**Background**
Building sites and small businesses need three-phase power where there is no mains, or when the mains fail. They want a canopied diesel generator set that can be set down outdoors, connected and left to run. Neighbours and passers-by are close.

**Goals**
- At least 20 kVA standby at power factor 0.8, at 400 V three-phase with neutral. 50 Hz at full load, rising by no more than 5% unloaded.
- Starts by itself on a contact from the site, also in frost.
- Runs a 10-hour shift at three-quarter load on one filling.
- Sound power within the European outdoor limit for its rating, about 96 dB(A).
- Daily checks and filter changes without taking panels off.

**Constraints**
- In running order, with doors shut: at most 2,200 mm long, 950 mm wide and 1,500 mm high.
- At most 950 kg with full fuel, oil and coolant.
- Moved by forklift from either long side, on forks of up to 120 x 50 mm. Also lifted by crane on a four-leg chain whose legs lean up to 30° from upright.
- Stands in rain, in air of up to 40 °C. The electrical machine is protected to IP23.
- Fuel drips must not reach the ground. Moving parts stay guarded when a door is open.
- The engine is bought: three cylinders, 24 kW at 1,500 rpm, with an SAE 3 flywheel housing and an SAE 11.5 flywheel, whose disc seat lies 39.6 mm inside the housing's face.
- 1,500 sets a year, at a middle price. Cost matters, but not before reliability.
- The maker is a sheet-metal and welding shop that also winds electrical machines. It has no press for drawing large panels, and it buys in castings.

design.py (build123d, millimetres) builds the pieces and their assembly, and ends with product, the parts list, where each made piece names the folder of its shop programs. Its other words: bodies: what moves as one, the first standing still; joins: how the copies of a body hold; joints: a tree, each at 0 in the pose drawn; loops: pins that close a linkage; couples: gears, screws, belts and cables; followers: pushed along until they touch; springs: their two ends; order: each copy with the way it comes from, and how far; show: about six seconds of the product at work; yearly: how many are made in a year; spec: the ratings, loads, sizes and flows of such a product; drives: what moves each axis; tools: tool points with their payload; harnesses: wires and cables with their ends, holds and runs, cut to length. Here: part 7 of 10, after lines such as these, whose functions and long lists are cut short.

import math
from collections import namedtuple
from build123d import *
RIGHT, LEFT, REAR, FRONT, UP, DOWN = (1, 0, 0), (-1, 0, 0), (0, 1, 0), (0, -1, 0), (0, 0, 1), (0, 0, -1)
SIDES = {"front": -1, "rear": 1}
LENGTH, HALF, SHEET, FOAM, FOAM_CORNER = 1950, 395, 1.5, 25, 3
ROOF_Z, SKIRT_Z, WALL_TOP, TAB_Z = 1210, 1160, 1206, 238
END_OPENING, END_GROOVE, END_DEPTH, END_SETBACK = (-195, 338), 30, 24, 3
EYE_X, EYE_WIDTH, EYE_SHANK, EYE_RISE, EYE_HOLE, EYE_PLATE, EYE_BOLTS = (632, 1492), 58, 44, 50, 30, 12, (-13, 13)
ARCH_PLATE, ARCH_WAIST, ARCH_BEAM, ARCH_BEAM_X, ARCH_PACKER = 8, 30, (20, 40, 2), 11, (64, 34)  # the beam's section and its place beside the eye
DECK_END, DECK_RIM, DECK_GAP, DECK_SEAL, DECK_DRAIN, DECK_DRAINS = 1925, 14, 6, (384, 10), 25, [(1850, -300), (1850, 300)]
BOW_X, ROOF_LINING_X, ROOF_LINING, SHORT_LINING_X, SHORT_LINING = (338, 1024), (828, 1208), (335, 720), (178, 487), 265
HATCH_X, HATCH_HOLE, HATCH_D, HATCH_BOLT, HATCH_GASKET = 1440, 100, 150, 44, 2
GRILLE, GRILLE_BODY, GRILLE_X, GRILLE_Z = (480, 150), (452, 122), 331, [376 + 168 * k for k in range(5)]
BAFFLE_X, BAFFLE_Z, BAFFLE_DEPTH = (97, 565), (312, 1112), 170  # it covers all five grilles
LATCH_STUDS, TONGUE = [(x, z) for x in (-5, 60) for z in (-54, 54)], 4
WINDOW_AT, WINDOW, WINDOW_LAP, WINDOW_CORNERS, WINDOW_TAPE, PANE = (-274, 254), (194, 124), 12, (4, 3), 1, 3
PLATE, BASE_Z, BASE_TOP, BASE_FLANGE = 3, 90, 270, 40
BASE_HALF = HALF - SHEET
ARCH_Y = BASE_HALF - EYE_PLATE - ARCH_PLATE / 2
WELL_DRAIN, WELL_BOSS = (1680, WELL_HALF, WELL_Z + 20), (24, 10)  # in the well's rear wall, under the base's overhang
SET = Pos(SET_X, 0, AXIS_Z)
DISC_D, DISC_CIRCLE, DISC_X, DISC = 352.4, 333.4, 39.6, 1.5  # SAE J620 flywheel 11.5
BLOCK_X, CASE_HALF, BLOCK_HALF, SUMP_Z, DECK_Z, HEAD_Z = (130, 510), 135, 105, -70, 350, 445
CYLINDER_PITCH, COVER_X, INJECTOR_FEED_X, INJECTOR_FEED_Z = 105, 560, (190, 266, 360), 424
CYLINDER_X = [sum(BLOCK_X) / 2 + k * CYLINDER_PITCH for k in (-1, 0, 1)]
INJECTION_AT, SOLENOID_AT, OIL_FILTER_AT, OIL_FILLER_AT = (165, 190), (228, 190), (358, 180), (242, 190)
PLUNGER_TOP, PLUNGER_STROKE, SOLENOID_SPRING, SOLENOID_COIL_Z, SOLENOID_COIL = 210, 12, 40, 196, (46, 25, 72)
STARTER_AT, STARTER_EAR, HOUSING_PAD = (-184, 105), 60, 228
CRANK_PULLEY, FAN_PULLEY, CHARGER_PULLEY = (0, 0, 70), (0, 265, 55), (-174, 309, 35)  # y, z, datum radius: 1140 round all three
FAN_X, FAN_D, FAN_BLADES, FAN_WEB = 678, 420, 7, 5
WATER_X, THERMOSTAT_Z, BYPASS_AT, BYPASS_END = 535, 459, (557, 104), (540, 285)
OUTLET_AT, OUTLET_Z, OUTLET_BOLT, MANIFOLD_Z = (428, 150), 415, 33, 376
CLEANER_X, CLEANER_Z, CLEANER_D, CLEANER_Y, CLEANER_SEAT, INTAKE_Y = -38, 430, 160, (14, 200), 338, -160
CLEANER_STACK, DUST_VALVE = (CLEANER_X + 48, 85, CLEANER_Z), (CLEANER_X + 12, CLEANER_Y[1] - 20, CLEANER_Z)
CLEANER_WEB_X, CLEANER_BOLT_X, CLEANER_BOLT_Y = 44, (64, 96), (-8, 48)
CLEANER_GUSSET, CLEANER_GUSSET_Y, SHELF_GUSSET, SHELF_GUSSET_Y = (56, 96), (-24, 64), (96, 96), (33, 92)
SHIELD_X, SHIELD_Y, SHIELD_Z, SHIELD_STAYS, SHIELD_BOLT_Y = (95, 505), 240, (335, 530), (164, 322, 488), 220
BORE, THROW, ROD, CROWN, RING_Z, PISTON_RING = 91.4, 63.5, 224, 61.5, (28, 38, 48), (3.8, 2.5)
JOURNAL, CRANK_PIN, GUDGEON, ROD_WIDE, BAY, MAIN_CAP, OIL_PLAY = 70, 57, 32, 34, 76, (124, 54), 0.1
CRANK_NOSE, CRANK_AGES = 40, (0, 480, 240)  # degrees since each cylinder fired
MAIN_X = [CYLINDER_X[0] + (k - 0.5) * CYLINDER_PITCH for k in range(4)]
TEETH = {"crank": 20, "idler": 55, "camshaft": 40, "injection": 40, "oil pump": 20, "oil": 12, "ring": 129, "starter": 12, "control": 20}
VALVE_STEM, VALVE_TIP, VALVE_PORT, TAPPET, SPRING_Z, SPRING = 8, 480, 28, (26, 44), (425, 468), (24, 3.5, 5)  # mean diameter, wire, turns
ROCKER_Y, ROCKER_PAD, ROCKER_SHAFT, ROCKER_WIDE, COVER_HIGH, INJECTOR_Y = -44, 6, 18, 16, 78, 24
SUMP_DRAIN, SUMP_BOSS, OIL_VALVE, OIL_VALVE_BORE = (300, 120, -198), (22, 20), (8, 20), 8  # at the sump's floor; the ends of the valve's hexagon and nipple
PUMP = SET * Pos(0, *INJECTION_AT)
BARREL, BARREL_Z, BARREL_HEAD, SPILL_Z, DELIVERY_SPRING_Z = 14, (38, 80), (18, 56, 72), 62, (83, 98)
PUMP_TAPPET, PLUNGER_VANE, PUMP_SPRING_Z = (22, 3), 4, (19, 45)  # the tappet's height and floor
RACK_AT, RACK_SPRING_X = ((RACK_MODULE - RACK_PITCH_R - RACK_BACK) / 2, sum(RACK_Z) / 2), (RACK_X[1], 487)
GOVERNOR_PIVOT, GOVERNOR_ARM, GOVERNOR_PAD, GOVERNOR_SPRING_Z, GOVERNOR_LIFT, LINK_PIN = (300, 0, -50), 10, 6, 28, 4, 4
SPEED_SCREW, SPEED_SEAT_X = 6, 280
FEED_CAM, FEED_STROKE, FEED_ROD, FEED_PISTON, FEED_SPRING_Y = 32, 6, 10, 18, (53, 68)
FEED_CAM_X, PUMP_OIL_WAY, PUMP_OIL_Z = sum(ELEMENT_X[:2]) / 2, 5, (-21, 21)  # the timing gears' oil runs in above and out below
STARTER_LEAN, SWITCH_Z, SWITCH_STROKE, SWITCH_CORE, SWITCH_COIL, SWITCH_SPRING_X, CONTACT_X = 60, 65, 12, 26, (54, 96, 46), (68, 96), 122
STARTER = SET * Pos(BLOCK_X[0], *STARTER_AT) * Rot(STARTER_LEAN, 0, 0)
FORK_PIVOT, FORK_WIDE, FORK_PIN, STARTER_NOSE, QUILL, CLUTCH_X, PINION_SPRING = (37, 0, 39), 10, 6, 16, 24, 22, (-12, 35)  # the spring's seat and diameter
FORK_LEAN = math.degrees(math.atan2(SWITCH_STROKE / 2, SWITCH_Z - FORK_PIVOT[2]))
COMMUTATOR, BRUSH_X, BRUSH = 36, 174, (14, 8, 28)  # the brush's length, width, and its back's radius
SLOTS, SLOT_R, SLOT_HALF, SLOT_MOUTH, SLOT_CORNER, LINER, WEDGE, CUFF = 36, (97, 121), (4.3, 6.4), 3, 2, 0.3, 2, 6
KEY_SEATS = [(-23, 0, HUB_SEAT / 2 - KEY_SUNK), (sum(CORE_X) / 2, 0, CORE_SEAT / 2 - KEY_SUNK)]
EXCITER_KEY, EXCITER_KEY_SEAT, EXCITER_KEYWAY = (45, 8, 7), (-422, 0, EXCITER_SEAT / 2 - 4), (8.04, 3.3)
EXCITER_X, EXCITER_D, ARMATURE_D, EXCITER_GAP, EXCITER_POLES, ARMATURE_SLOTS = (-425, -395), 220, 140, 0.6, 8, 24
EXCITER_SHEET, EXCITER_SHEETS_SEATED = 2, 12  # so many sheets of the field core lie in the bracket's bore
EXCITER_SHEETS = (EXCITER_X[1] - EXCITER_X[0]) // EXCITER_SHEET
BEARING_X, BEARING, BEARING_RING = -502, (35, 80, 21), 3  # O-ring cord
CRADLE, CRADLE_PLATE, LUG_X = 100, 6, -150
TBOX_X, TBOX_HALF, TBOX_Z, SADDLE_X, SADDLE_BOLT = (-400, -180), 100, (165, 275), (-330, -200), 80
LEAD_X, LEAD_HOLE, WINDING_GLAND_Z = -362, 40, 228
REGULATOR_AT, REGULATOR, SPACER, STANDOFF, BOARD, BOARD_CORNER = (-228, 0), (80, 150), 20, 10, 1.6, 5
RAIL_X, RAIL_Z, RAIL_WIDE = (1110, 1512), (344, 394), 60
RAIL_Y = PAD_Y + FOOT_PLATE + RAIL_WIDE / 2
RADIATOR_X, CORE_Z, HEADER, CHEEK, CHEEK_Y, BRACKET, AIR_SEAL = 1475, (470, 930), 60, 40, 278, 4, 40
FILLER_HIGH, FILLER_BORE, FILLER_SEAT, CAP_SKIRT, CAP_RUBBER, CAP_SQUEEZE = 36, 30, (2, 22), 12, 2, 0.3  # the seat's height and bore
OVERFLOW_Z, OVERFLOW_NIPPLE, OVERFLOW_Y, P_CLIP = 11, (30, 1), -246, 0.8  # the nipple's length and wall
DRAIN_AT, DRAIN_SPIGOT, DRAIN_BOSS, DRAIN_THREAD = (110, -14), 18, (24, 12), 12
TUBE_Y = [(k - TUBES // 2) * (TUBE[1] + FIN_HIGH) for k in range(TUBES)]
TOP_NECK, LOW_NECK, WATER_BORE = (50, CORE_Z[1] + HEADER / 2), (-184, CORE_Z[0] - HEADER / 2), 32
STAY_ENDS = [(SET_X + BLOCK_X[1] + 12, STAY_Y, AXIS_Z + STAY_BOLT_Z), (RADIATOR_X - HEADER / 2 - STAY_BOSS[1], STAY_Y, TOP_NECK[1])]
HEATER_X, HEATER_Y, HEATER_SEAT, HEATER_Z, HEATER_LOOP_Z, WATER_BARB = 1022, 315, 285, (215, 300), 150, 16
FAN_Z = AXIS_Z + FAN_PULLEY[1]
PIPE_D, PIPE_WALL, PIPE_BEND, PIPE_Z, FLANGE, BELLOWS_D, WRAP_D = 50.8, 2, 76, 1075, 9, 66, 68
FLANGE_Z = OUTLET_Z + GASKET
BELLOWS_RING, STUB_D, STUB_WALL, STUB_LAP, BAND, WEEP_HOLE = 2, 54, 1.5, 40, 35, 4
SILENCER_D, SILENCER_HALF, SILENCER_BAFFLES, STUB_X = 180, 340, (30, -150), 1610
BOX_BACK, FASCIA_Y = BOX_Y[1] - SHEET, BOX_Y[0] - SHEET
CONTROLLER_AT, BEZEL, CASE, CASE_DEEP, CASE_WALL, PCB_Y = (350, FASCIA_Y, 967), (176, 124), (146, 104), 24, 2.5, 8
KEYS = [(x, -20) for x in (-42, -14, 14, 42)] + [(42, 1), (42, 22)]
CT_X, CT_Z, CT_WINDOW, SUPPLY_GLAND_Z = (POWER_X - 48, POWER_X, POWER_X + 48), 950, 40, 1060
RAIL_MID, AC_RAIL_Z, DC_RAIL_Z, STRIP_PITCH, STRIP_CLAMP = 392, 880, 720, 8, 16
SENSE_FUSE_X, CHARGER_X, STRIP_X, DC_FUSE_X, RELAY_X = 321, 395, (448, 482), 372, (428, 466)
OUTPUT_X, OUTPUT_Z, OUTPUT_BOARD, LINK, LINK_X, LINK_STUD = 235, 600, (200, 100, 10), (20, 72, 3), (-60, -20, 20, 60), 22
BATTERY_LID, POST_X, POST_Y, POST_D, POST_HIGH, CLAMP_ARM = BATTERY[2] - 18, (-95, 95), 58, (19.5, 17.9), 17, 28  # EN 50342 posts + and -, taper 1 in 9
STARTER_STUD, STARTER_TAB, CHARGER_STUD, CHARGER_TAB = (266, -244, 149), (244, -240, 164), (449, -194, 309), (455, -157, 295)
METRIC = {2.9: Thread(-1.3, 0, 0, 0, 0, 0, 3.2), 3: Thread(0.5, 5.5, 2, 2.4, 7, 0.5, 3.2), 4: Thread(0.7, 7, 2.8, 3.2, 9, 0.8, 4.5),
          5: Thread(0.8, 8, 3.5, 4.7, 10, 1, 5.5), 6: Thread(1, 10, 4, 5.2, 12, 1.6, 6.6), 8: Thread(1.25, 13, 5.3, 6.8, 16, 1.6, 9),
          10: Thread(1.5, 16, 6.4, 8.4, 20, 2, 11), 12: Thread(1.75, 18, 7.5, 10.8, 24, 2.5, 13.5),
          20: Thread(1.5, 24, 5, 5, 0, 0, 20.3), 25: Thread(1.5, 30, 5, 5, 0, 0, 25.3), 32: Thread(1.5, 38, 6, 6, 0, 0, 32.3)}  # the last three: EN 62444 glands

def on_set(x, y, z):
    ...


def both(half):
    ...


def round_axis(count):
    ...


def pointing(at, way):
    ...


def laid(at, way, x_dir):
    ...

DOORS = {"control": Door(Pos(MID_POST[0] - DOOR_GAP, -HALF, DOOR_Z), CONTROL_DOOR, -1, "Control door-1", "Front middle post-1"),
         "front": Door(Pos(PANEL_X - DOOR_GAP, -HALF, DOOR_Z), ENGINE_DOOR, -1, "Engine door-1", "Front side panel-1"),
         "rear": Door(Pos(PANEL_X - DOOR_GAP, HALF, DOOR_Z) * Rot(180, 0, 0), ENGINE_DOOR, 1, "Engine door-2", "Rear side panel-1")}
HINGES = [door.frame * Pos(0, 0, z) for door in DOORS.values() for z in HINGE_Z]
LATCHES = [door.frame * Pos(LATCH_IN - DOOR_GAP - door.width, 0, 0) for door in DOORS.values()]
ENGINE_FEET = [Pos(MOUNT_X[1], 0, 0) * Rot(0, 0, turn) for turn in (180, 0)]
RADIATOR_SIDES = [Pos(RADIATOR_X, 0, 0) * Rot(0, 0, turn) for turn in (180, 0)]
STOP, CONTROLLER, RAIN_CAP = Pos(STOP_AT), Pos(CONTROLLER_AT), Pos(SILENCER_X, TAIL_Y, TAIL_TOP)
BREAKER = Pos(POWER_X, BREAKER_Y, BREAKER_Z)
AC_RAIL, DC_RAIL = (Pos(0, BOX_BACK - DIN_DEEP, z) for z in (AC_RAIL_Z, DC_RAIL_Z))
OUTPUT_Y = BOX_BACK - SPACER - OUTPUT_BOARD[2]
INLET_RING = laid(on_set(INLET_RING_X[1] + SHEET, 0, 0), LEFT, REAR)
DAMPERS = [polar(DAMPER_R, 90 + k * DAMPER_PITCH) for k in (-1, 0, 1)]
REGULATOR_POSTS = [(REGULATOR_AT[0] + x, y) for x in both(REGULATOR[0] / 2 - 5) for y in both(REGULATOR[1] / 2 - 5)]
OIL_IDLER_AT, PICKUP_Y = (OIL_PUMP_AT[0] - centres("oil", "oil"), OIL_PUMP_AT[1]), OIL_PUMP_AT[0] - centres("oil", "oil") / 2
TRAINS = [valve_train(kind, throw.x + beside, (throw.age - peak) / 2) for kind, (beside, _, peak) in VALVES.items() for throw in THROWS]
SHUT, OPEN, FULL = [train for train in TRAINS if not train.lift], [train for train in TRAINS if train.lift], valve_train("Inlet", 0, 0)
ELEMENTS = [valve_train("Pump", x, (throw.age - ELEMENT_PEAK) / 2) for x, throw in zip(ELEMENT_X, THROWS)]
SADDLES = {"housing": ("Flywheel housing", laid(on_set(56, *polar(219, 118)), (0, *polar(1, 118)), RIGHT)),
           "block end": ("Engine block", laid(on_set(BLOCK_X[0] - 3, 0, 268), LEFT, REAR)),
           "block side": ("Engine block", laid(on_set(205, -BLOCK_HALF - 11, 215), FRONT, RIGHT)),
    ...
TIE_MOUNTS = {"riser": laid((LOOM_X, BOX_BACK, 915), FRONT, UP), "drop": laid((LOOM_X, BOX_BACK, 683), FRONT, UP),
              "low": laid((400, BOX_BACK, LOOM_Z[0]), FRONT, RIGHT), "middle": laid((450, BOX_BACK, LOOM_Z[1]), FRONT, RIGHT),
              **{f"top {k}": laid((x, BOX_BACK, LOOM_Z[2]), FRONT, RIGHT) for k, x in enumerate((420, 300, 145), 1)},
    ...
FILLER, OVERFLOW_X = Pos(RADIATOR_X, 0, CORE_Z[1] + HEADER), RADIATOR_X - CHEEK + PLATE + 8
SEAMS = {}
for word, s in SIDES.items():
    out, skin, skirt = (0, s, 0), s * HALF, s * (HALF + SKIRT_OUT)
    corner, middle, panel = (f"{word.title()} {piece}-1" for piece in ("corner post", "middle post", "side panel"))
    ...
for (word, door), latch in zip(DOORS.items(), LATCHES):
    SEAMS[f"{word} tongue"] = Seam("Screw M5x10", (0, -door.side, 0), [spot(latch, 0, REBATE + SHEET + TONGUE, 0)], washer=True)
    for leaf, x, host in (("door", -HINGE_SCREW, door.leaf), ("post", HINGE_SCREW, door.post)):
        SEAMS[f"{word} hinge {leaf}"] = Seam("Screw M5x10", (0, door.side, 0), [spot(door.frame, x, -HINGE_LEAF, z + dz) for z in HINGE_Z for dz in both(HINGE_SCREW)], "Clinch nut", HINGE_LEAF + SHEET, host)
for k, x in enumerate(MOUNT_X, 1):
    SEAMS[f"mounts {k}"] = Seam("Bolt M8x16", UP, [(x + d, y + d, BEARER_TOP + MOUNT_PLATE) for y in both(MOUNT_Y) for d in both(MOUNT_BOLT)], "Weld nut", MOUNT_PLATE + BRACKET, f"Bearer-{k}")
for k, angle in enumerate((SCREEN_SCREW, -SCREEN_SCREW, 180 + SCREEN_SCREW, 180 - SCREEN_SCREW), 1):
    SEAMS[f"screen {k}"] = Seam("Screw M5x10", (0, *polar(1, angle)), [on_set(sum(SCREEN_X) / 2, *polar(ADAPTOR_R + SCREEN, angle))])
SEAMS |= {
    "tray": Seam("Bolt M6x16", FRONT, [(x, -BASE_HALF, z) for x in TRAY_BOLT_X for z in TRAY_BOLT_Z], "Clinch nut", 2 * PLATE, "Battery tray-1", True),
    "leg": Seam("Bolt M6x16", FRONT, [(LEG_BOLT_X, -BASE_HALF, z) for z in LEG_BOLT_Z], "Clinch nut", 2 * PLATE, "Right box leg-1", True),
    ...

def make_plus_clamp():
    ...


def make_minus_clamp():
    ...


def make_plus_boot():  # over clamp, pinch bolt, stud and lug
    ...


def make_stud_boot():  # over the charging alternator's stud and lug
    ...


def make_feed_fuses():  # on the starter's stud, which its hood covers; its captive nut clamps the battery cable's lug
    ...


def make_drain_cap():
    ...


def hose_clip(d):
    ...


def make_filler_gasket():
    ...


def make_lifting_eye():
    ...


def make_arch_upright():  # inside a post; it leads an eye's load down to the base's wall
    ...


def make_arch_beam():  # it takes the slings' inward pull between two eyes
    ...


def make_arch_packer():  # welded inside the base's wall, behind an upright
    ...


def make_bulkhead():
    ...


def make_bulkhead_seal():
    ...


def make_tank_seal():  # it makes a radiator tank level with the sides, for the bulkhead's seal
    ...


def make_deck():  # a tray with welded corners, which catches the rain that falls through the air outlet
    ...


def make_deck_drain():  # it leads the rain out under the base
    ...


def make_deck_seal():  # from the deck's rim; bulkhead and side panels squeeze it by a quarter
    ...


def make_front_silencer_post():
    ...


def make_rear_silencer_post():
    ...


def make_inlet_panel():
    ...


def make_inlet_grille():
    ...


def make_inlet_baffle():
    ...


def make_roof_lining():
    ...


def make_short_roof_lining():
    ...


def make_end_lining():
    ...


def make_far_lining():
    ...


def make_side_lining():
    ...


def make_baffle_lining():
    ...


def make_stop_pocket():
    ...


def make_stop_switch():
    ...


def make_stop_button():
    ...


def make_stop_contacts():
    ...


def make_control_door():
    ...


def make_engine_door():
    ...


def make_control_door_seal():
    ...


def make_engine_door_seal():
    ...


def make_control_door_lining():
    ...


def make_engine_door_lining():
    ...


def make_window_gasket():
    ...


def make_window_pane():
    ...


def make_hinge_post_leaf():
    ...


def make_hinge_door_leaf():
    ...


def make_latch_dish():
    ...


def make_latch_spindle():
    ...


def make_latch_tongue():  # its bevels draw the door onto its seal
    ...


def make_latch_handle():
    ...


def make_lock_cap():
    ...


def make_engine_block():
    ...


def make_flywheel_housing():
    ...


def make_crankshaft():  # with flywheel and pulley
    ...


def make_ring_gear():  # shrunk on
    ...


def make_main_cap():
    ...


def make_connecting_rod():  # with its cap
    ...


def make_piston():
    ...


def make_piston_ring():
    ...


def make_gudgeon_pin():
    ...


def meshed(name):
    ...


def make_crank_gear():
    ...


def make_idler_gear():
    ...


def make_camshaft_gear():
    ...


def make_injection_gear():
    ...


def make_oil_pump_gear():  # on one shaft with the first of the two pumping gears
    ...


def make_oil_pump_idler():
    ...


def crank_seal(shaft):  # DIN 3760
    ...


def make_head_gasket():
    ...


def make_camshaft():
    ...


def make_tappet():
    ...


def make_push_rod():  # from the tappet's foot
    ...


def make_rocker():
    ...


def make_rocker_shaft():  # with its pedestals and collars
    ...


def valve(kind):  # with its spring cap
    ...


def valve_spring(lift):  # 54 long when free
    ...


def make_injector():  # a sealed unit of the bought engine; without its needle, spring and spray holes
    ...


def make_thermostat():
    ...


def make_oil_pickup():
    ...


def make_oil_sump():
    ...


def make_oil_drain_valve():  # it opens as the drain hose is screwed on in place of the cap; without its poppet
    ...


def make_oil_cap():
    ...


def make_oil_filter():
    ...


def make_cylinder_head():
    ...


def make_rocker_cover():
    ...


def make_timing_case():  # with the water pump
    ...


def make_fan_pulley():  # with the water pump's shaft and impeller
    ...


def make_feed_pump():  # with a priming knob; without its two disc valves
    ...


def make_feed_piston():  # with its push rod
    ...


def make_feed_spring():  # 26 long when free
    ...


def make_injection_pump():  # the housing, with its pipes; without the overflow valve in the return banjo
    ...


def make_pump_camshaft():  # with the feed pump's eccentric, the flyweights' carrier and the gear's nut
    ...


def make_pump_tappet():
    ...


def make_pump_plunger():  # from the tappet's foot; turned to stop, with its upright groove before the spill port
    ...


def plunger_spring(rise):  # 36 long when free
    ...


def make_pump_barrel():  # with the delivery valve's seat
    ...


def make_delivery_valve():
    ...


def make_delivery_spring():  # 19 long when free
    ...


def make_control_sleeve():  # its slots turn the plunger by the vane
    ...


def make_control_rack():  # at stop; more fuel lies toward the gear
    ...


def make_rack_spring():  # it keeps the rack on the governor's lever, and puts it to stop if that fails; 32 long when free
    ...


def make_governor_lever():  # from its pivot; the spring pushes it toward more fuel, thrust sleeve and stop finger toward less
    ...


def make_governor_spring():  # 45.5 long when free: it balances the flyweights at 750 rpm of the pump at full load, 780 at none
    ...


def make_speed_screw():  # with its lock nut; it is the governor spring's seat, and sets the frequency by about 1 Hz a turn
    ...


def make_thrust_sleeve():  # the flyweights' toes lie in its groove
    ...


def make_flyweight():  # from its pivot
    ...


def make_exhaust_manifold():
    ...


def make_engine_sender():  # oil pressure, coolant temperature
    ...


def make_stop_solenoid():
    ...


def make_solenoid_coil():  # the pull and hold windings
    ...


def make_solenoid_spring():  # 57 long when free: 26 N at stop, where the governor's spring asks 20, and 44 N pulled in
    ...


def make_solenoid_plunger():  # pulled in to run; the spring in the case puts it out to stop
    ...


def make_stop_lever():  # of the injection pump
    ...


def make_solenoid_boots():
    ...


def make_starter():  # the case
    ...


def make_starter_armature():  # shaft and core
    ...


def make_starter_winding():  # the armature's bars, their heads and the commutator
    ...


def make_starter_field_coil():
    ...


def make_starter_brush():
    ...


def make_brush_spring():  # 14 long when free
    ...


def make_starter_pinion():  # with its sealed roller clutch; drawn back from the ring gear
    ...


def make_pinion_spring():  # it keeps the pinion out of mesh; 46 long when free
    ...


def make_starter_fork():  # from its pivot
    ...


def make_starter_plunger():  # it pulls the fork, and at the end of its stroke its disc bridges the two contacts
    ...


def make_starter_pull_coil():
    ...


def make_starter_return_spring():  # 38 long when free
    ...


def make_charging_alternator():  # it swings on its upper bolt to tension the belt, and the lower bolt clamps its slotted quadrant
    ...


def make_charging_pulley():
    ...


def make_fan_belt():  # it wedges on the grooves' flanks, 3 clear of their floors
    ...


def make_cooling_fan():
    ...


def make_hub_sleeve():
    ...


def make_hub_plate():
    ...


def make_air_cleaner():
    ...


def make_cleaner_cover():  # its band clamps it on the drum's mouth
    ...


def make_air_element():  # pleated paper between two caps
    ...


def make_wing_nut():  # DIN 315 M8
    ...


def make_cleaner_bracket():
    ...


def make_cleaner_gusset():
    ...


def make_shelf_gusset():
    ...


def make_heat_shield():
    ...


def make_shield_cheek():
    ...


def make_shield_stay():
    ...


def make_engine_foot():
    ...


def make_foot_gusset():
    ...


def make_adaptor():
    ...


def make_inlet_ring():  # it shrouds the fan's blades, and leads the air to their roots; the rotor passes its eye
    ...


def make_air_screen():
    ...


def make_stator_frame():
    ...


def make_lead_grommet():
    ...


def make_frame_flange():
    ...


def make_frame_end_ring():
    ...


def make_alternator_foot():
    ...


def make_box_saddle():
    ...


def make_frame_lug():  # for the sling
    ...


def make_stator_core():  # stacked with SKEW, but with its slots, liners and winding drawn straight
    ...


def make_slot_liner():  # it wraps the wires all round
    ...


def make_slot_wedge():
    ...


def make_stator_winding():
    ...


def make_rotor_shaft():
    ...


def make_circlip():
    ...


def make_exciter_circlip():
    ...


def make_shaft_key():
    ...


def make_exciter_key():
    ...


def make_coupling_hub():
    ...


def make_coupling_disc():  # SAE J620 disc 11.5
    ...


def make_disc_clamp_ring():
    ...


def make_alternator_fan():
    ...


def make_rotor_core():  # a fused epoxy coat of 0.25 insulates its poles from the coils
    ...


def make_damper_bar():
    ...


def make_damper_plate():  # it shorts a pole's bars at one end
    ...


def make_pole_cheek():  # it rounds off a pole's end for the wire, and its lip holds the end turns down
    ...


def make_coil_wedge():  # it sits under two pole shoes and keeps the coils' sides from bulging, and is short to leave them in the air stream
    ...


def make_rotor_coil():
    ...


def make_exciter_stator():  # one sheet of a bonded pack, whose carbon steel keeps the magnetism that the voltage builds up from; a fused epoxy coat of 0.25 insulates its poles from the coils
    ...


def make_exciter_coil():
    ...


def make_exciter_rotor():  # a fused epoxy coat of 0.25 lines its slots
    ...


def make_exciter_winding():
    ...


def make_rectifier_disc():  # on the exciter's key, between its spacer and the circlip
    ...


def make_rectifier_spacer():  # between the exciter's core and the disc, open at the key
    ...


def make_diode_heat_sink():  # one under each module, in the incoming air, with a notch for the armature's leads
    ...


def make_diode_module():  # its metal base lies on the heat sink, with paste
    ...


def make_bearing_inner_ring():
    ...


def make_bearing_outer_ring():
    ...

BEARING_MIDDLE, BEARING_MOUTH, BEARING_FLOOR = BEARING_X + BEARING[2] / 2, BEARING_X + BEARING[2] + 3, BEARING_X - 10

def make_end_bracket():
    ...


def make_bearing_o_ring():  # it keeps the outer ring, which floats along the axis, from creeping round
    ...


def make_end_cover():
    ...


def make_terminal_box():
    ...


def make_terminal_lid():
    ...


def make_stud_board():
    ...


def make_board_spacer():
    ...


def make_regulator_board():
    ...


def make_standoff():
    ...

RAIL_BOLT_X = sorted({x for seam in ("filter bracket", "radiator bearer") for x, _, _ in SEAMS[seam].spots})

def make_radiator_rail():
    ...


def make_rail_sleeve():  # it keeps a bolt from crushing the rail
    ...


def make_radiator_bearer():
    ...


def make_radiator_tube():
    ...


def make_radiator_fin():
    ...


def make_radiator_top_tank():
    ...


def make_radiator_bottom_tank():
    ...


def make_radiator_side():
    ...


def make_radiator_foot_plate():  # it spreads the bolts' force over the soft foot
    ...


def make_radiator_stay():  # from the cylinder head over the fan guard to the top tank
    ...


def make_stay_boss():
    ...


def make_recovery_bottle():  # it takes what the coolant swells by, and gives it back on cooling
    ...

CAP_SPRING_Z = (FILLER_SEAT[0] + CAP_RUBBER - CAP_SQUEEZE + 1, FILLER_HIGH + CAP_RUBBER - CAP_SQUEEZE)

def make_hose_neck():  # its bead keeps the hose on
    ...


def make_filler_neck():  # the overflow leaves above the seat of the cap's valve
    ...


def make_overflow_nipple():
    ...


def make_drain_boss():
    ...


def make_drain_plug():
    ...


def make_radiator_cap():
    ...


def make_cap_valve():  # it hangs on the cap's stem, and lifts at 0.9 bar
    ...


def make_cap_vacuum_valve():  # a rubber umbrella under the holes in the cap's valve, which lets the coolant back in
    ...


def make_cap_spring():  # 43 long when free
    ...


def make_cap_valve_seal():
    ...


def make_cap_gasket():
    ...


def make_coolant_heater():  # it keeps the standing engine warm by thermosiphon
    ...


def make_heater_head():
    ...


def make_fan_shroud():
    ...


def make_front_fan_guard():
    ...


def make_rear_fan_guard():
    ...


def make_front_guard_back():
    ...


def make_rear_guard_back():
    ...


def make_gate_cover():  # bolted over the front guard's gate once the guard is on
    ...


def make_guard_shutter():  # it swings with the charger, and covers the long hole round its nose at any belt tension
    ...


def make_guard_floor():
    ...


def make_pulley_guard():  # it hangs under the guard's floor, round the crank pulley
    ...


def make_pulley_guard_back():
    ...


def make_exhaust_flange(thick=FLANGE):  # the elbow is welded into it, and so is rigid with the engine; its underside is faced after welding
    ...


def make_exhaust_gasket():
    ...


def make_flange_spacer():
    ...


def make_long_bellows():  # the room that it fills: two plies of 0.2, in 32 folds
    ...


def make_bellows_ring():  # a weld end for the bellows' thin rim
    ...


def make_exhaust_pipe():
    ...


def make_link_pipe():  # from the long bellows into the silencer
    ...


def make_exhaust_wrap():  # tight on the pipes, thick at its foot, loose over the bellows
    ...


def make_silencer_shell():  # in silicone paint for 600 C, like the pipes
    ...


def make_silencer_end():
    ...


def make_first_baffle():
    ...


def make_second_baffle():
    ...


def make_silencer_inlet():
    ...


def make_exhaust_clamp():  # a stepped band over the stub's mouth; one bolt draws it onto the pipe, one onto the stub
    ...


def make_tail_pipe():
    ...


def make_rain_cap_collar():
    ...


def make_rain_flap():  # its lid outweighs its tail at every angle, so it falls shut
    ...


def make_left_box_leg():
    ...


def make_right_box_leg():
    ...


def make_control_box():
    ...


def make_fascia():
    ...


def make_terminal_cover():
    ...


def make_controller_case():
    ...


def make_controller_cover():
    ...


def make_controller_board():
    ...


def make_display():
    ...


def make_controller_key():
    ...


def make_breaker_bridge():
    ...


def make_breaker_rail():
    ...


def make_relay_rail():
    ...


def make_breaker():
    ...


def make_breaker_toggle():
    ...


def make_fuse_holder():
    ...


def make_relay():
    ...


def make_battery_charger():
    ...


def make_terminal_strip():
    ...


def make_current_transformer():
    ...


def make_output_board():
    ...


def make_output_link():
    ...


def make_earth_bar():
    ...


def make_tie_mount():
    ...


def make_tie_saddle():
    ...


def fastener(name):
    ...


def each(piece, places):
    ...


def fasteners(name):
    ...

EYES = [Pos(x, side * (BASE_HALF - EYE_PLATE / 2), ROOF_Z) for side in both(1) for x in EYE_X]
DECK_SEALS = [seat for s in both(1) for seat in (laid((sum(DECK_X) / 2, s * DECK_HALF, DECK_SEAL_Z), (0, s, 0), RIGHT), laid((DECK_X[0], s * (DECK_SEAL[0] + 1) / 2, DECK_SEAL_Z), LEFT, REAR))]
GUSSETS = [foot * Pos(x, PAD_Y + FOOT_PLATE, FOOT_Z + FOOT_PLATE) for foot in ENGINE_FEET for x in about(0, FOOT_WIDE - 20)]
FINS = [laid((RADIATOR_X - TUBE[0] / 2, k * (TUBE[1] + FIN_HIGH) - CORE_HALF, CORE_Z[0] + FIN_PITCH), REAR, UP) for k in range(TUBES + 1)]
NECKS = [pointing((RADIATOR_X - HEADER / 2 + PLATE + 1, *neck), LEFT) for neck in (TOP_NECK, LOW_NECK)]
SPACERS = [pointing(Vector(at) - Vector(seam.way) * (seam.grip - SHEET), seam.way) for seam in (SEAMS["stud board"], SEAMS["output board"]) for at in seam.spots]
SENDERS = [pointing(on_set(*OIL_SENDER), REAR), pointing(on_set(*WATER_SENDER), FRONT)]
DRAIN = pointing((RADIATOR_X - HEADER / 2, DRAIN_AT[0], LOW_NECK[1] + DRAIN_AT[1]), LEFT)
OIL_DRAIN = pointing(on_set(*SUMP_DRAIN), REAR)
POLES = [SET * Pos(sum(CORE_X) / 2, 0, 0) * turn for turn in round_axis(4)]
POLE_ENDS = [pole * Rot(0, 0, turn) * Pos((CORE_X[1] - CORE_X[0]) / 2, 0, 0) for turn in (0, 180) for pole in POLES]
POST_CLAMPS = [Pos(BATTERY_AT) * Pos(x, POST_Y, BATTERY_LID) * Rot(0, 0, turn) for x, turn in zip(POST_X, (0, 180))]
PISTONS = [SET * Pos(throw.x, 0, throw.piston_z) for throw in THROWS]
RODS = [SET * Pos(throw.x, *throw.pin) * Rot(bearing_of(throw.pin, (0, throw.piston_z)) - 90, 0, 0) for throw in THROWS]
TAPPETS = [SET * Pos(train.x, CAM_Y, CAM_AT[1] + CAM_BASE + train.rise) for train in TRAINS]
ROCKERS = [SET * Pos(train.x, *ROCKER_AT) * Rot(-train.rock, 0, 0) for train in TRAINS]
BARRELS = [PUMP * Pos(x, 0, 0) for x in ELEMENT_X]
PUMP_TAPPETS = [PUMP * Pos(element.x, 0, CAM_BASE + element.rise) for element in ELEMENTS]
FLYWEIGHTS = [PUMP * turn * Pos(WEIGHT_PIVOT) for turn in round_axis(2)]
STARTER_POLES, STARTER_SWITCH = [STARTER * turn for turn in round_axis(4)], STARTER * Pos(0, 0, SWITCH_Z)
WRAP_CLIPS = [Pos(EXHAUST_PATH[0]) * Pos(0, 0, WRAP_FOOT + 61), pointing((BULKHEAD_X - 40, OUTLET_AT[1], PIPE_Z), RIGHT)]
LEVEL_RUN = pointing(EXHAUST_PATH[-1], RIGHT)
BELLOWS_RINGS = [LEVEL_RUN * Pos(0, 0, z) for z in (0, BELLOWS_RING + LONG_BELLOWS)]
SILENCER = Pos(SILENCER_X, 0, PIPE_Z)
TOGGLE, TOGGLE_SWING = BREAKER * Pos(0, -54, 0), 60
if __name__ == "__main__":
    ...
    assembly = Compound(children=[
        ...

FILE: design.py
        Pos(HATCH_X, 0, ROOF_Z) * make_filler_gasket(),  # Filler gasket-1
        *each(make_lifting_eye(), EYES),  # Lifting eye
        *each(make_arch_upright(), [Pos(x, y, 0) for y in both(ARCH_Y) for x in EYE_X]),  # Arch upright
        *each(make_arch_beam(), [Pos(x + ARCH_BEAM_X, 0, WALL_TOP - ARCH_BEAM[1] / 2) for x in EYE_X]),  # Arch beam
        *each(make_arch_packer(), [Pos(x, 0, 0) * Rot(0, 0, turn) for turn in (180, 0) for x in EYE_X]),  # Arch packer
        Pos() * make_bulkhead(),  # Bulkhead-1
        Pos(RADIATOR_X + CHEEK, 0, FAN_Z) * make_bulkhead_seal(),  # Bulkhead seal-1
        *each(make_tank_seal(), [laid((RADIATOR_X + HEADER / 2, 0, z), RIGHT, REAR) for _, z in (TOP_NECK, LOW_NECK)]),  # Tank seal
        Pos() * make_deck(),  # Deck-1
        *each(make_deck_drain(), [Pos(*at, 0) for at in DECK_DRAINS]),  # Deck drain
        *each(make_deck_seal(), DECK_SEALS),  # Deck seal
        Pos() * make_front_silencer_post(),  # Front silencer post-1
        Pos() * make_rear_silencer_post(),  # Rear silencer post-1
        Pos() * make_inlet_panel(),  # Inlet panel-1
        *each(make_inlet_grille(), [laid((GRILLE_X, HALF + SHEET, z), REAR, RIGHT) for z in GRILLE_Z]),  # Inlet grille
        Pos() * make_inlet_baffle(),  # Inlet baffle-1
        *each(make_roof_lining(), [Pos(x, 0, ROOF_Z - SHEET - FOAM) for x in ROOF_LINING_X]),  # Roof lining
        *each(make_short_roof_lining(), [Pos(x, 0, ROOF_Z - SHEET - FOAM) for x in SHORT_LINING_X]),  # Short roof lining
        laid((END_SETBACK + SHEET, sum(END_OPENING) / 2, 728), RIGHT, REAR) * make_end_lining(),  # End lining-1
        laid((LENGTH, 0, 615), LEFT, REAR) * make_far_lining(),  # Far lining-1
        *each(make_side_lining(), [laid((1795, s * BASE_HALF, 615), (0, -s, 0), RIGHT) for s in both(1)]),  # Side lining
        laid((GRILLE_X, HALF - BAFFLE_DEPTH + SHEET, sum(BAFFLE_Z) / 2), REAR, RIGHT) * make_baffle_lining(),  # Baffle lining-1
        STOP * make_stop_pocket(),  # Stop pocket-1
        STOP * make_stop_switch(),  # Stop switch-1
        STOP * make_stop_button(),  # Stop button-1
        STOP * make_stop_contacts(),  # Stop contacts-1

        DOORS["control"].frame * make_control_door(),  # Control door-1
        *each(make_engine_door(), [DOORS[word].frame for word in SIDES]),  # Engine door
        DOORS["control"].frame * make_control_door_seal(),  # Control door seal-1
        *each(make_engine_door_seal(), [DOORS[word].frame for word in SIDES]),  # Engine door seal
        DOORS["control"].frame * make_control_door_lining(),  # Control door lining-1
        *each(make_engine_door_lining(), [DOORS[word].frame for word in SIDES]),  # Engine door lining
        DOORS["control"].frame * Pos(WINDOW_AT[0], 0, WINDOW_AT[1]) * make_window_gasket(),  # Window gasket-1
        DOORS["control"].frame * Pos(WINDOW_AT[0], 0, WINDOW_AT[1]) * make_window_pane(),  # Window pane-1
        *each(make_hinge_post_leaf(), HINGES),  # Hinge post leaf
        *each(make_hinge_door_leaf(), HINGES),  # Hinge door leaf
        *each(make_latch_dish(), LATCHES),  # Latch dish
        *each(make_latch_spindle(), LATCHES),  # Latch spindle
        *each(make_latch_tongue(), LATCHES),  # Latch tongue
        *each(make_latch_handle(), LATCHES),  # Latch handle
        *each(make_lock_cap(), LATCHES),  # Lock cap
        *each(fastener("Nut M5"), [latch * pointing((x, SHEET, z), REAR) for latch in LATCHES for x, z in LATCH_STUDS]),  # Nut M5

        SET * make_engine_block(),  # Engine block-1
        SET * make_flywheel_housing(),  # Flywheel housing-1
        SET * make_crankshaft(),  # Crankshaft-1
        SET * make_ring_gear(),  # Ring gear-1
        *each(make_main_cap(), [SET * Pos(x, 0, 0) for x in MAIN_X]),  # Main cap
        *each(make_connecting_rod(), RODS),  # Connecting rod
        *each(make_piston(), PISTONS),  # Piston
        *each(make_piston_ring(), [piston * Pos(0, 0, z) * Rot(0, 0, 120 * k) for piston in PISTONS for k, z in enumerate(RING_Z)]),  # Piston ring
        *each(make_gudgeon_pin(), PISTONS),  # Gudgeon pin
        SET * meshed("crank") * make_crank_gear(),  # Crank gear-1
        SET * meshed("idler") * make_idler_gear(),  # Idler gear-1
        SET * meshed("camshaft") * make_camshaft_gear(),  # Camshaft gear-1
        SET * meshed("injection") * make_injection_gear(),  # Injection gear-1
        SET * meshed("oil pump") * make_oil_pump_gear(),  # Oil pump gear-1
        SET * Pos(0, *OIL_IDLER_AT) * Rot(180 / TEETH["oil"], 0, 0) * make_oil_pump_idler(),  # Oil pump idler-1
        pointing(on_set(BLOCK_X[0], 0, 0), RIGHT) * crank_seal(JOURNAL),  # Rear crank seal-1
        pointing(on_set(COVER_X, 0, 0), LEFT) * crank_seal(CRANK_NOSE),  # Front crank seal-1
        SET * make_head_gasket(),  # Head gasket-1
        SET * make_camshaft(),  # Camshaft-1
        *each(make_tappet(), TAPPETS),  # Tappet
        *each(make_push_rod(), TAPPETS),  # Push rod
        *each(make_rocker(), ROCKERS),  # Rocker
        SET * make_rocker_shaft(),  # Rocker shaft-1
        *each(valve("Inlet"), [SET * Pos(train.x, 0, -train.lift) for train in TRAINS[:3]]),  # Inlet valve
        *each(valve("Exhaust"), [SET * Pos(train.x, 0, -train.lift) for train in TRAINS[3:]]),  # Exhaust valve
        *each(valve_spring(0), [SET * Pos(train.x, 0, SPRING_Z[0]) for train in SHUT]),  # Valve spring
        *each(valve_spring(OPEN[0].lift), [SET * Pos(train.x, 0, SPRING_Z[0]) for train in OPEN]),  # Pressed valve spring
        *each(make_injector(), [SET * Pos(x, INJECTOR_Y, 0) for x in CYLINDER_X]),  # Injector
        SET * Pos(WATER_X, TOP_NECK[0], THERMOSTAT_Z) * make_thermostat(),  # Thermostat-1
        SET * make_oil_pickup(),  # Oil pickup-1
        SET * make_oil_sump(),  # Oil sump-1
        OIL_DRAIN * make_oil_drain_valve(),  # Oil drain valve-1
        OIL_DRAIN * Pos(0, 0, OIL_VALVE[1]) * make_drain_cap(),  # Drain cap-2
        SET * Pos(*OIL_FILLER_AT, -34) * make_oil_cap(),  # Oil cap-1
        SET * Pos(*OIL_FILTER_AT, -30) * make_oil_filter(),  # Oil filter-1
        SET * make_cylinder_head(),  # Cylinder head-1
        SET * make_rocker_cover(),  # Rocker cover-1
        SET * make_timing_case(),  # Timing case-1
        SET * make_fan_pulley(),  # Fan pulley-1
        SET * make_injection_pump(),  # Injection pump-1
        PUMP * make_pump_camshaft(),  # Pump camshaft-1
        *each(make_pump_tappet(), PUMP_TAPPETS),  # Pump tappet
        *each(make_pump_plunger(), PUMP_TAPPETS),  # Pump plunger
        BARRELS[0] * Pos(0, 0, PUMP_SPRING_Z[0] + ELEMENTS[0].rise) * plunger_spring(ELEMENTS[0].rise),  # Pressed plunger spring-1
        *each(plunger_spring(0), [barrel * Pos(0, 0, PUMP_SPRING_Z[0]) for barrel in BARRELS[1:]]),  # Plunger spring
        *each(make_pump_barrel(), BARRELS),  # Pump barrel
        *each(make_delivery_valve(), BARRELS),  # Delivery valve
        *each(make_delivery_spring(), [barrel * Pos(0, 0, DELIVERY_SPRING_Z[0]) for barrel in BARRELS]),  # Delivery spring
        *each(make_control_sleeve(), BARRELS),  # Control sleeve
        PUMP * make_control_rack(),  # Control rack-1
        PUMP * pointing((RACK_SPRING_X[0], *RACK_AT), RIGHT) * make_rack_spring(),  # Rack spring-1
        PUMP * Pos(GOVERNOR_PIVOT) * make_governor_lever(),  # Governor lever-1
        PUMP * pointing((SPEED_SEAT_X, 0, GOVERNOR_SPRING_Z), RIGHT) * make_governor_spring(),  # Governor spring-1
        PUMP * make_speed_screw(),  # Speed screw-1
        PUMP * make_thrust_sleeve(),  # Thrust sleeve-1
        *each(make_flyweight(), FLYWEIGHTS),  # Flyweight
        SET * make_feed_pump(),  # Feed pump-1

        PUMP * make_feed_piston(),  # Feed piston-1
        PUMP * pointing((FEED_CAM_X, FEED_SPRING_Y[0], 0), REAR) * make_feed_spring(),  # Feed spring-1
        SET * make_stop_lever(),  # Stop lever-1
        SET * make_exhaust_manifold(),  # Exhaust manifold-1
        *each(make_engine_sender(), SENDERS),  # Engine sender
        SET * make_stop_solenoid(),  # Stop solenoid-1
        SET * make_solenoid_plunger(),  # Solenoid plunger-1
        SET * Pos(*SOLENOID_AT, SOLENOID_COIL_Z) * make_solenoid_coil(),  # Solenoid coil-1
        SET * Pos(*SOLENOID_AT, PLUNGER_TOP) * make_solenoid_spring(),  # Solenoid spring-1
        SET * Pos(*SOLENOID_AT, 282) * make_solenoid_boots(),  # Solenoid boots-1
        SET * make_starter(),  # Starter-1
        STARTER * make_starter_armature(),  # Starter armature-1
        STARTER * make_starter_winding(),  # Starter winding-1
        *each(make_starter_field_coil(), STARTER_POLES),  # Starter field coil
        *each(make_starter_brush(), STARTER_POLES),  # Starter brush
        *each(make_brush_spring(), [pole * Pos(BRUSH_X, 0, BRUSH[2]) for pole in STARTER_POLES]),  # Brush spring
        STARTER * make_starter_pinion(),  # Starter pinion-1
        STARTER * pointing((PINION_SPRING[0], 0, 0), RIGHT) * make_pinion_spring(),  # Pinion spring-1
        STARTER * Pos(FORK_PIVOT) * Rot(0, -FORK_LEAN, 0) * make_starter_fork(),  # Starter fork-1
        STARTER_SWITCH * make_starter_plunger(),  # Starter plunger-1
        STARTER_SWITCH * make_starter_pull_coil(),  # Starter pull coil-1
        STARTER_SWITCH * pointing((SWITCH_SPRING_X[0], 0, 0), RIGHT) * make_starter_return_spring(),  # Starter return spring-1
        SET * make_charging_alternator(),  # Charging alternator-1
        SET * make_charging_pulley(),  # Charging pulley-1
        SET * make_fan_belt(),  # Fan belt-1
        SET * Pos(FAN_X, *FAN_PULLEY[:2]) * make_cooling_fan(),  # Cooling fan-1
        *each(make_hub_sleeve(), [pointing(at, LEFT) * Pos(0, 0, PLATE) for at in SEAMS["fan"].spots]),  # Hub sleeve
        SET * Pos(FAN_X + FAN_WEB, *FAN_PULLEY[:2]) * make_hub_plate(),  # Hub plate-1
        SET * make_air_cleaner(),  # Air cleaner-1
        SET * make_cleaner_cover(),  # Cleaner cover-1
        pointing(on_set(CLEANER_X, CLEANER_Y[0] + 2, CLEANER_Z), REAR) * make_air_element(),  # Air element-1
        SET * Pos(CLEANER_STACK) * Pos(0, 0, 88) * hose_clip(50),  # Hood clip-1
        SET * Pos(DUST_VALVE) * Pos(0, 0, -CLEANER_D / 2 - 16) * hose_clip(32),  # Dust valve clip-1
        pointing(on_set(CLEANER_X, CLEANER_Y[1] + 2, CLEANER_Z), REAR) * make_wing_nut(),  # Wing nut-1
        SET * make_cleaner_bracket(),  # Cleaner bracket-1
        *each(make_cleaner_gusset(), [SET * Pos(CLEANER_WEB_X + BRACKET, y, HOUSING_PAD + BRACKET) for y in CLEANER_GUSSET_Y]),  # Cleaner gusset
        *each(make_shelf_gusset(), [laid(on_set(CLEANER_WEB_X, y, CLEANER_SEAT - BRACKET), DOWN, LEFT) for y in SHELF_GUSSET_Y]),  # Shelf gusset
        SET * make_heat_shield(),  # Heat shield-1
        SET * make_shield_cheek(),  # Shield cheek-1
        *each(make_shield_stay(), [SET * Pos(x, 0, 0) for x in SHIELD_STAYS]),  # Shield stay
        *each(make_engine_foot(), ENGINE_FEET),  # Engine foot
        *each(make_foot_gusset(), GUSSETS),  # Foot gusset

        SET * make_adaptor(),  # Adaptor-1
        INLET_RING * make_inlet_ring(),  # Inlet ring-1
        *each(make_air_screen(), [SET * turn for turn in round_axis(2)]),  # Air screen
        SET * make_stator_frame(),  # Stator frame-1
        SET * make_frame_flange(),  # Frame flange-1
        SET * make_frame_end_ring(),  # Frame end ring-1
        SET * make_alternator_foot(),  # Alternator foot-1
        *each(make_box_saddle(), [SET * Pos(x, 0, 0) for x in SADDLE_X]),  # Box saddle
        SET * Pos(LUG_X, 0, 0) * make_frame_lug(),  # Frame lug-1
        SET * make_stator_core(),  # Stator core-1
        *each(make_slot_liner(), [SET * turn for turn in round_axis(SLOTS)]),  # Slot liner
        *each(make_slot_wedge(), [SET * turn for turn in round_axis(SLOTS)]),  # Slot wedge
        SET * make_stator_winding(),  # Stator winding-1
        SET * make_rotor_shaft(),  # Rotor shaft-1
        *each(make_shaft_key(), [SET * Pos(seat) for seat in KEY_SEATS]),  # Shaft key
        SET * Pos(EXCITER_KEY_SEAT) * make_exciter_key(),  # Exciter key-1
        SET * make_coupling_hub(),  # Coupling hub-1
        *each(make_coupling_disc(), [SET * Pos(DISC_X - k * DISC, 0, 0) for k in (2, 1)]),  # Coupling disc
        SET * make_disc_clamp_ring(),  # Disc clamp ring-1
        SET * make_alternator_fan(),  # Alternator fan-1
        SET * make_rotor_core(),  # Rotor core-1
        *each(make_damper_bar(), [pole * Pos(0, *at) for pole in POLES for at in DAMPERS]),  # Damper bar
        *each(make_damper_plate(), POLE_ENDS),  # Damper plate
        *each(make_pole_cheek(), POLE_ENDS),  # Pole cheek
        *each(make_coil_wedge(), POLES),  # Coil wedge
        *each(make_rotor_coil(), [SET * turn for turn in round_axis(4)]),  # Rotor coil
        *each(make_exciter_stator(), [SET * Pos(k * EXCITER_SHEET, 0, 0) for k in range(EXCITER_SHEETS)]),  # Exciter stator
        *each(make_exciter_coil(), [SET * turn for turn in round_axis(EXCITER_POLES)]),  # Exciter coil
        SET * make_exciter_rotor(),  # Exciter rotor-1
        SET * make_exciter_winding(),  # Exciter winding-1
        SET * make_rectifier_disc(),  # Rectifier disc-1
        SET * make_rectifier_spacer(),  # Rectifier spacer-1
        *each(make_diode_heat_sink(), [SET * turn for turn in round_axis(2)]),  # Diode heat sink
        *each(make_diode_module(), [SET * turn for turn in round_axis(2)]),  # Diode module
        pointing(on_set(BEARING_X, 0, 0), RIGHT) * make_bearing_inner_ring(),  # Bearing inner ring-1
        pointing(on_set(BEARING_X, 0, 0), RIGHT) * make_bearing_outer_ring(),  # Bearing outer ring-1
        SET * make_circlip(),  # Circlip-1
        SET * make_exciter_circlip(),  # Exciter circlip-1
        pointing(on_set(BEARING_MIDDLE, 0, 0), RIGHT) * make_bearing_o_ring(),  # Bearing O-ring-1
        SET * make_end_bracket(),  # End bracket-1
        SET * make_end_cover(),  # End cover-1
        SET * make_terminal_box(),  # Terminal box-1
        SET * make_terminal_lid(),  # Terminal lid-1
        SET * Pos(LEAD_X, 0, 0) * make_lead_grommet(),  # Lead grommet-1
        SET * make_stud_board(),  # Stud board-1
        *each(make_board_spacer(), SPACERS),  # Board spacer
        SET * Pos(*REGULATOR_AT, TBOX_Z[0] + STANDOFF) * make_regulator_board(),  # Regulator board-1
        *each(make_standoff(), [SET * Pos(x, y, TBOX_Z[0]) for x, y in REGULATOR_POSTS]),  # Standoff

        *each(make_radiator_rail(), [Pos(0, y, 0) for y in both(RAIL_Y)]),  # Radiator rail
        *each(make_rail_sleeve(), [Pos(x, y, RAIL_Z[0]) for y in both(RAIL_Y) for x in RAIL_BOLT_X]),  # Rail sleeve
        Pos() * make_radiator_bearer(),  # Radiator bearer-1
        *each(make_radiator_tube(), [Pos(RADIATOR_X, y, CORE_Z[0] - 6) for y in TUBE_Y]),  # Radiator tube
        *each(make_radiator_fin(), FINS),  # Radiator fin
        Pos(RADIATOR_X, 0, TOP_NECK[1]) * make_radiator_top_tank(),  # Radiator top tank-1
        Pos(RADIATOR_X, 0, LOW_NECK[1]) * make_radiator_bottom_tank(),  # Radiator bottom tank-1
        *each(make_radiator_side(), RADIATOR_SIDES),  # Radiator side
        *each(make_radiator_foot_plate(), RADIATOR_SIDES),  # Radiator foot plate
        Pos() * make_radiator_stay(),  # Radiator stay-1
        pointing(STAY_ENDS[1], RIGHT) * make_stay_boss(),  # Stay boss-1
        Pos() * make_recovery_bottle(),  # Recovery bottle-1
        *each(make_hose_neck(), NECKS),  # Hose neck
        FILLER * make_filler_neck(),  # Filler neck-1
        FILLER * pointing((0, -FILLER_BORE / 2, OVERFLOW_Z), FRONT) * make_overflow_nipple(),  # Overflow nipple-1
        FILLER * make_radiator_cap(),  # Radiator cap-1
        FILLER * make_cap_valve(),  # Cap valve-1
        FILLER * make_cap_vacuum_valve(),  # Cap vacuum valve-1
        FILLER * Pos(0, 0, CAP_SPRING_Z[0]) * make_cap_spring(),  # Cap spring-1
        FILLER * make_cap_valve_seal(),  # Cap valve seal-1
        FILLER * make_cap_gasket(),  # Cap gasket-1
        DRAIN * make_drain_boss(),  # Drain boss-1
        DRAIN * Pos(0, 0, DRAIN_BOSS[1]) * make_drain_plug(),  # Drain plug-1
        pointing(WELL_DRAIN, REAR) * Pos(0, 0, WELL_BOSS[1]) * make_drain_plug(),  # Drain plug-2
        Pos(HEATER_X, HEATER_Y, 0) * make_coolant_heater(),  # Coolant heater-1
        Pos(HEATER_X, HEATER_Y, 0) * make_heater_head(),  # Heater head-1
        Pos() * make_fan_shroud(),  # Fan shroud-1
        Pos() * make_front_fan_guard(),  # Front fan guard-1
        Pos() * make_rear_fan_guard(),  # Rear fan guard-1
        Pos() * make_front_guard_back(),  # Front guard back-1
        Pos() * make_rear_guard_back(),  # Rear guard back-1
        Pos() * make_gate_cover(),  # Gate cover-1
        SET * make_guard_shutter(),  # Guard shutter-1
        Pos() * make_guard_floor(),  # Guard floor-1
        Pos() * make_pulley_guard(),  # Pulley guard-1
        Pos() * make_pulley_guard_back(),  # Pulley guard back-1

        SET * Pos(*OUTLET_AT, OUTLET_Z) * make_exhaust_gasket(),  # Exhaust gasket-1
        SET * Pos(*OUTLET_AT, FLANGE_Z) * make_exhaust_flange(),  # Exhaust flange-1
        *each(make_flange_spacer(), [pointing(at, DOWN) for at in SEAMS["exhaust"].spots]),  # Flange spacer
        LEVEL_RUN * Pos(0, 0, BELLOWS_RING) * make_long_bellows(),  # Long bellows-1
        *each(make_bellows_ring(), BELLOWS_RINGS),  # Bellows ring
        Pos(0, OUTLET_AT[1], PIPE_Z) * make_link_pipe(),  # Link pipe-1
        Pos() * make_exhaust_pipe(),  # Exhaust pipe-1
        Pos() * make_exhaust_wrap(),  # Exhaust wrap-1
        *each(hose_clip(WRAP_D), WRAP_CLIPS),  # Wrap clip
        SILENCER * make_silencer_shell(),  # Silencer shell-1
        *each(make_silencer_end(), [SILENCER * turn for turn in round_axis(2)]),  # Silencer end
        SILENCER * Pos(0, SILENCER_BAFFLES[0], 0) * make_first_baffle(),  # First baffle-1
        SILENCER * Pos(0, SILENCER_BAFFLES[1], 0) * make_second_baffle(),  # Second baffle-1
        Pos(STUB_X, OUTLET_AT[1], PIPE_Z) * make_silencer_inlet(),  # Silencer inlet-1
        Pos(STUB_X, OUTLET_AT[1], PIPE_Z) * make_exhaust_clamp(),  # Exhaust clamp-1
        RAIN_CAP * make_tail_pipe(),  # Tail pipe-1
        RAIN_CAP * make_rain_cap_collar(),  # Rain cap collar-1
        RAIN_CAP * make_rain_flap(),  # Rain flap-1

        Pos() * make_left_box_leg(),  # Left box leg-1
        Pos() * make_right_box_leg(),  # Right box leg-1
        Pos() * make_control_box(),  # Control box-1
        Pos() * make_fascia(),  # Fascia-1
        Pos() * make_terminal_cover(),  # Terminal cover-1
        CONTROLLER * make_controller_case(),  # Controller case-1
        CONTROLLER * make_controller_cover(),  # Controller cover-1
        CONTROLLER * laid((0, PCB_Y, 0), REAR, RIGHT) * make_controller_board(),  # Controller board-1
        CONTROLLER * make_display(),  # Display-1
        *each(make_controller_key(), [CONTROLLER * Pos(x, 0, z) for x, z in KEYS]),  # Controller key
        Pos() * make_breaker_bridge(),  # Breaker bridge-1
        BREAKER * make_breaker_rail(),  # Breaker rail-1
        *each(make_relay_rail(), [rail * Pos(RAIL_MID, 0, 0) for rail in (AC_RAIL, DC_RAIL)]),  # Relay rail
        BREAKER * make_breaker(),  # Breaker-1
        TOGGLE * Rot(TOGGLE_SWING / 2, 0, 0) * make_breaker_toggle(),  # Breaker toggle-1
        AC_RAIL * Pos(SENSE_FUSE_X, 0, 0) * make_fuse_holder(),  # Sensing fuses-1
        DC_RAIL * Pos(DC_FUSE_X, 0, 0) * make_fuse_holder(),  # Battery fuses-1
        *each(make_relay(), [DC_RAIL * Pos(x, 0, 0) for x in RELAY_X]),  # Relay
        AC_RAIL * Pos(CHARGER_X, 0, 0) * make_battery_charger(),  # Battery charger-1
        *each(make_terminal_strip(), [AC_RAIL * Pos(x, 0, 0) for x in STRIP_X]),  # Terminal strip
        *each(make_current_transformer(), [Pos(x, BOX_BACK, CT_Z) for x in CT_X]),  # Current transformer
        Pos() * make_output_board(),  # Output board-1
        *each(make_output_link(), [Pos(OUTPUT_X + x, OUTPUT_Y - METRIC[8].nut, OUTPUT_Z) for x in LINK_X]),  # Output link
        Pos() * make_earth_bar(),  # Earth bar-1
        POST_CLAMPS[0] * make_plus_clamp(),  # Plus clamp-1
        POST_CLAMPS[1] * make_minus_clamp(),  # Minus clamp-1
        POST_CLAMPS[0] * Pos(CLAMP_ARM, 0, 0) * make_plus_boot(),  # Plus boot-1
        laid(on_set(*CHARGER_STUD), LEFT, FRONT) * Pos(0, 0, -5) * make_stud_boot(),  # Stud boot-1
        SET * Pos(STARTER_STUD) * make_feed_fuses(),  # Feed fuses-1
        *each(make_tie_mount(), TIE_MOUNTS.values()),  # Tie mount
        *each(make_tie_saddle(), [seat for _, seat in SADDLES.values()]),  # Tie saddle

        *fasteners("Bolt M6x12"),  # Bolt M6x12
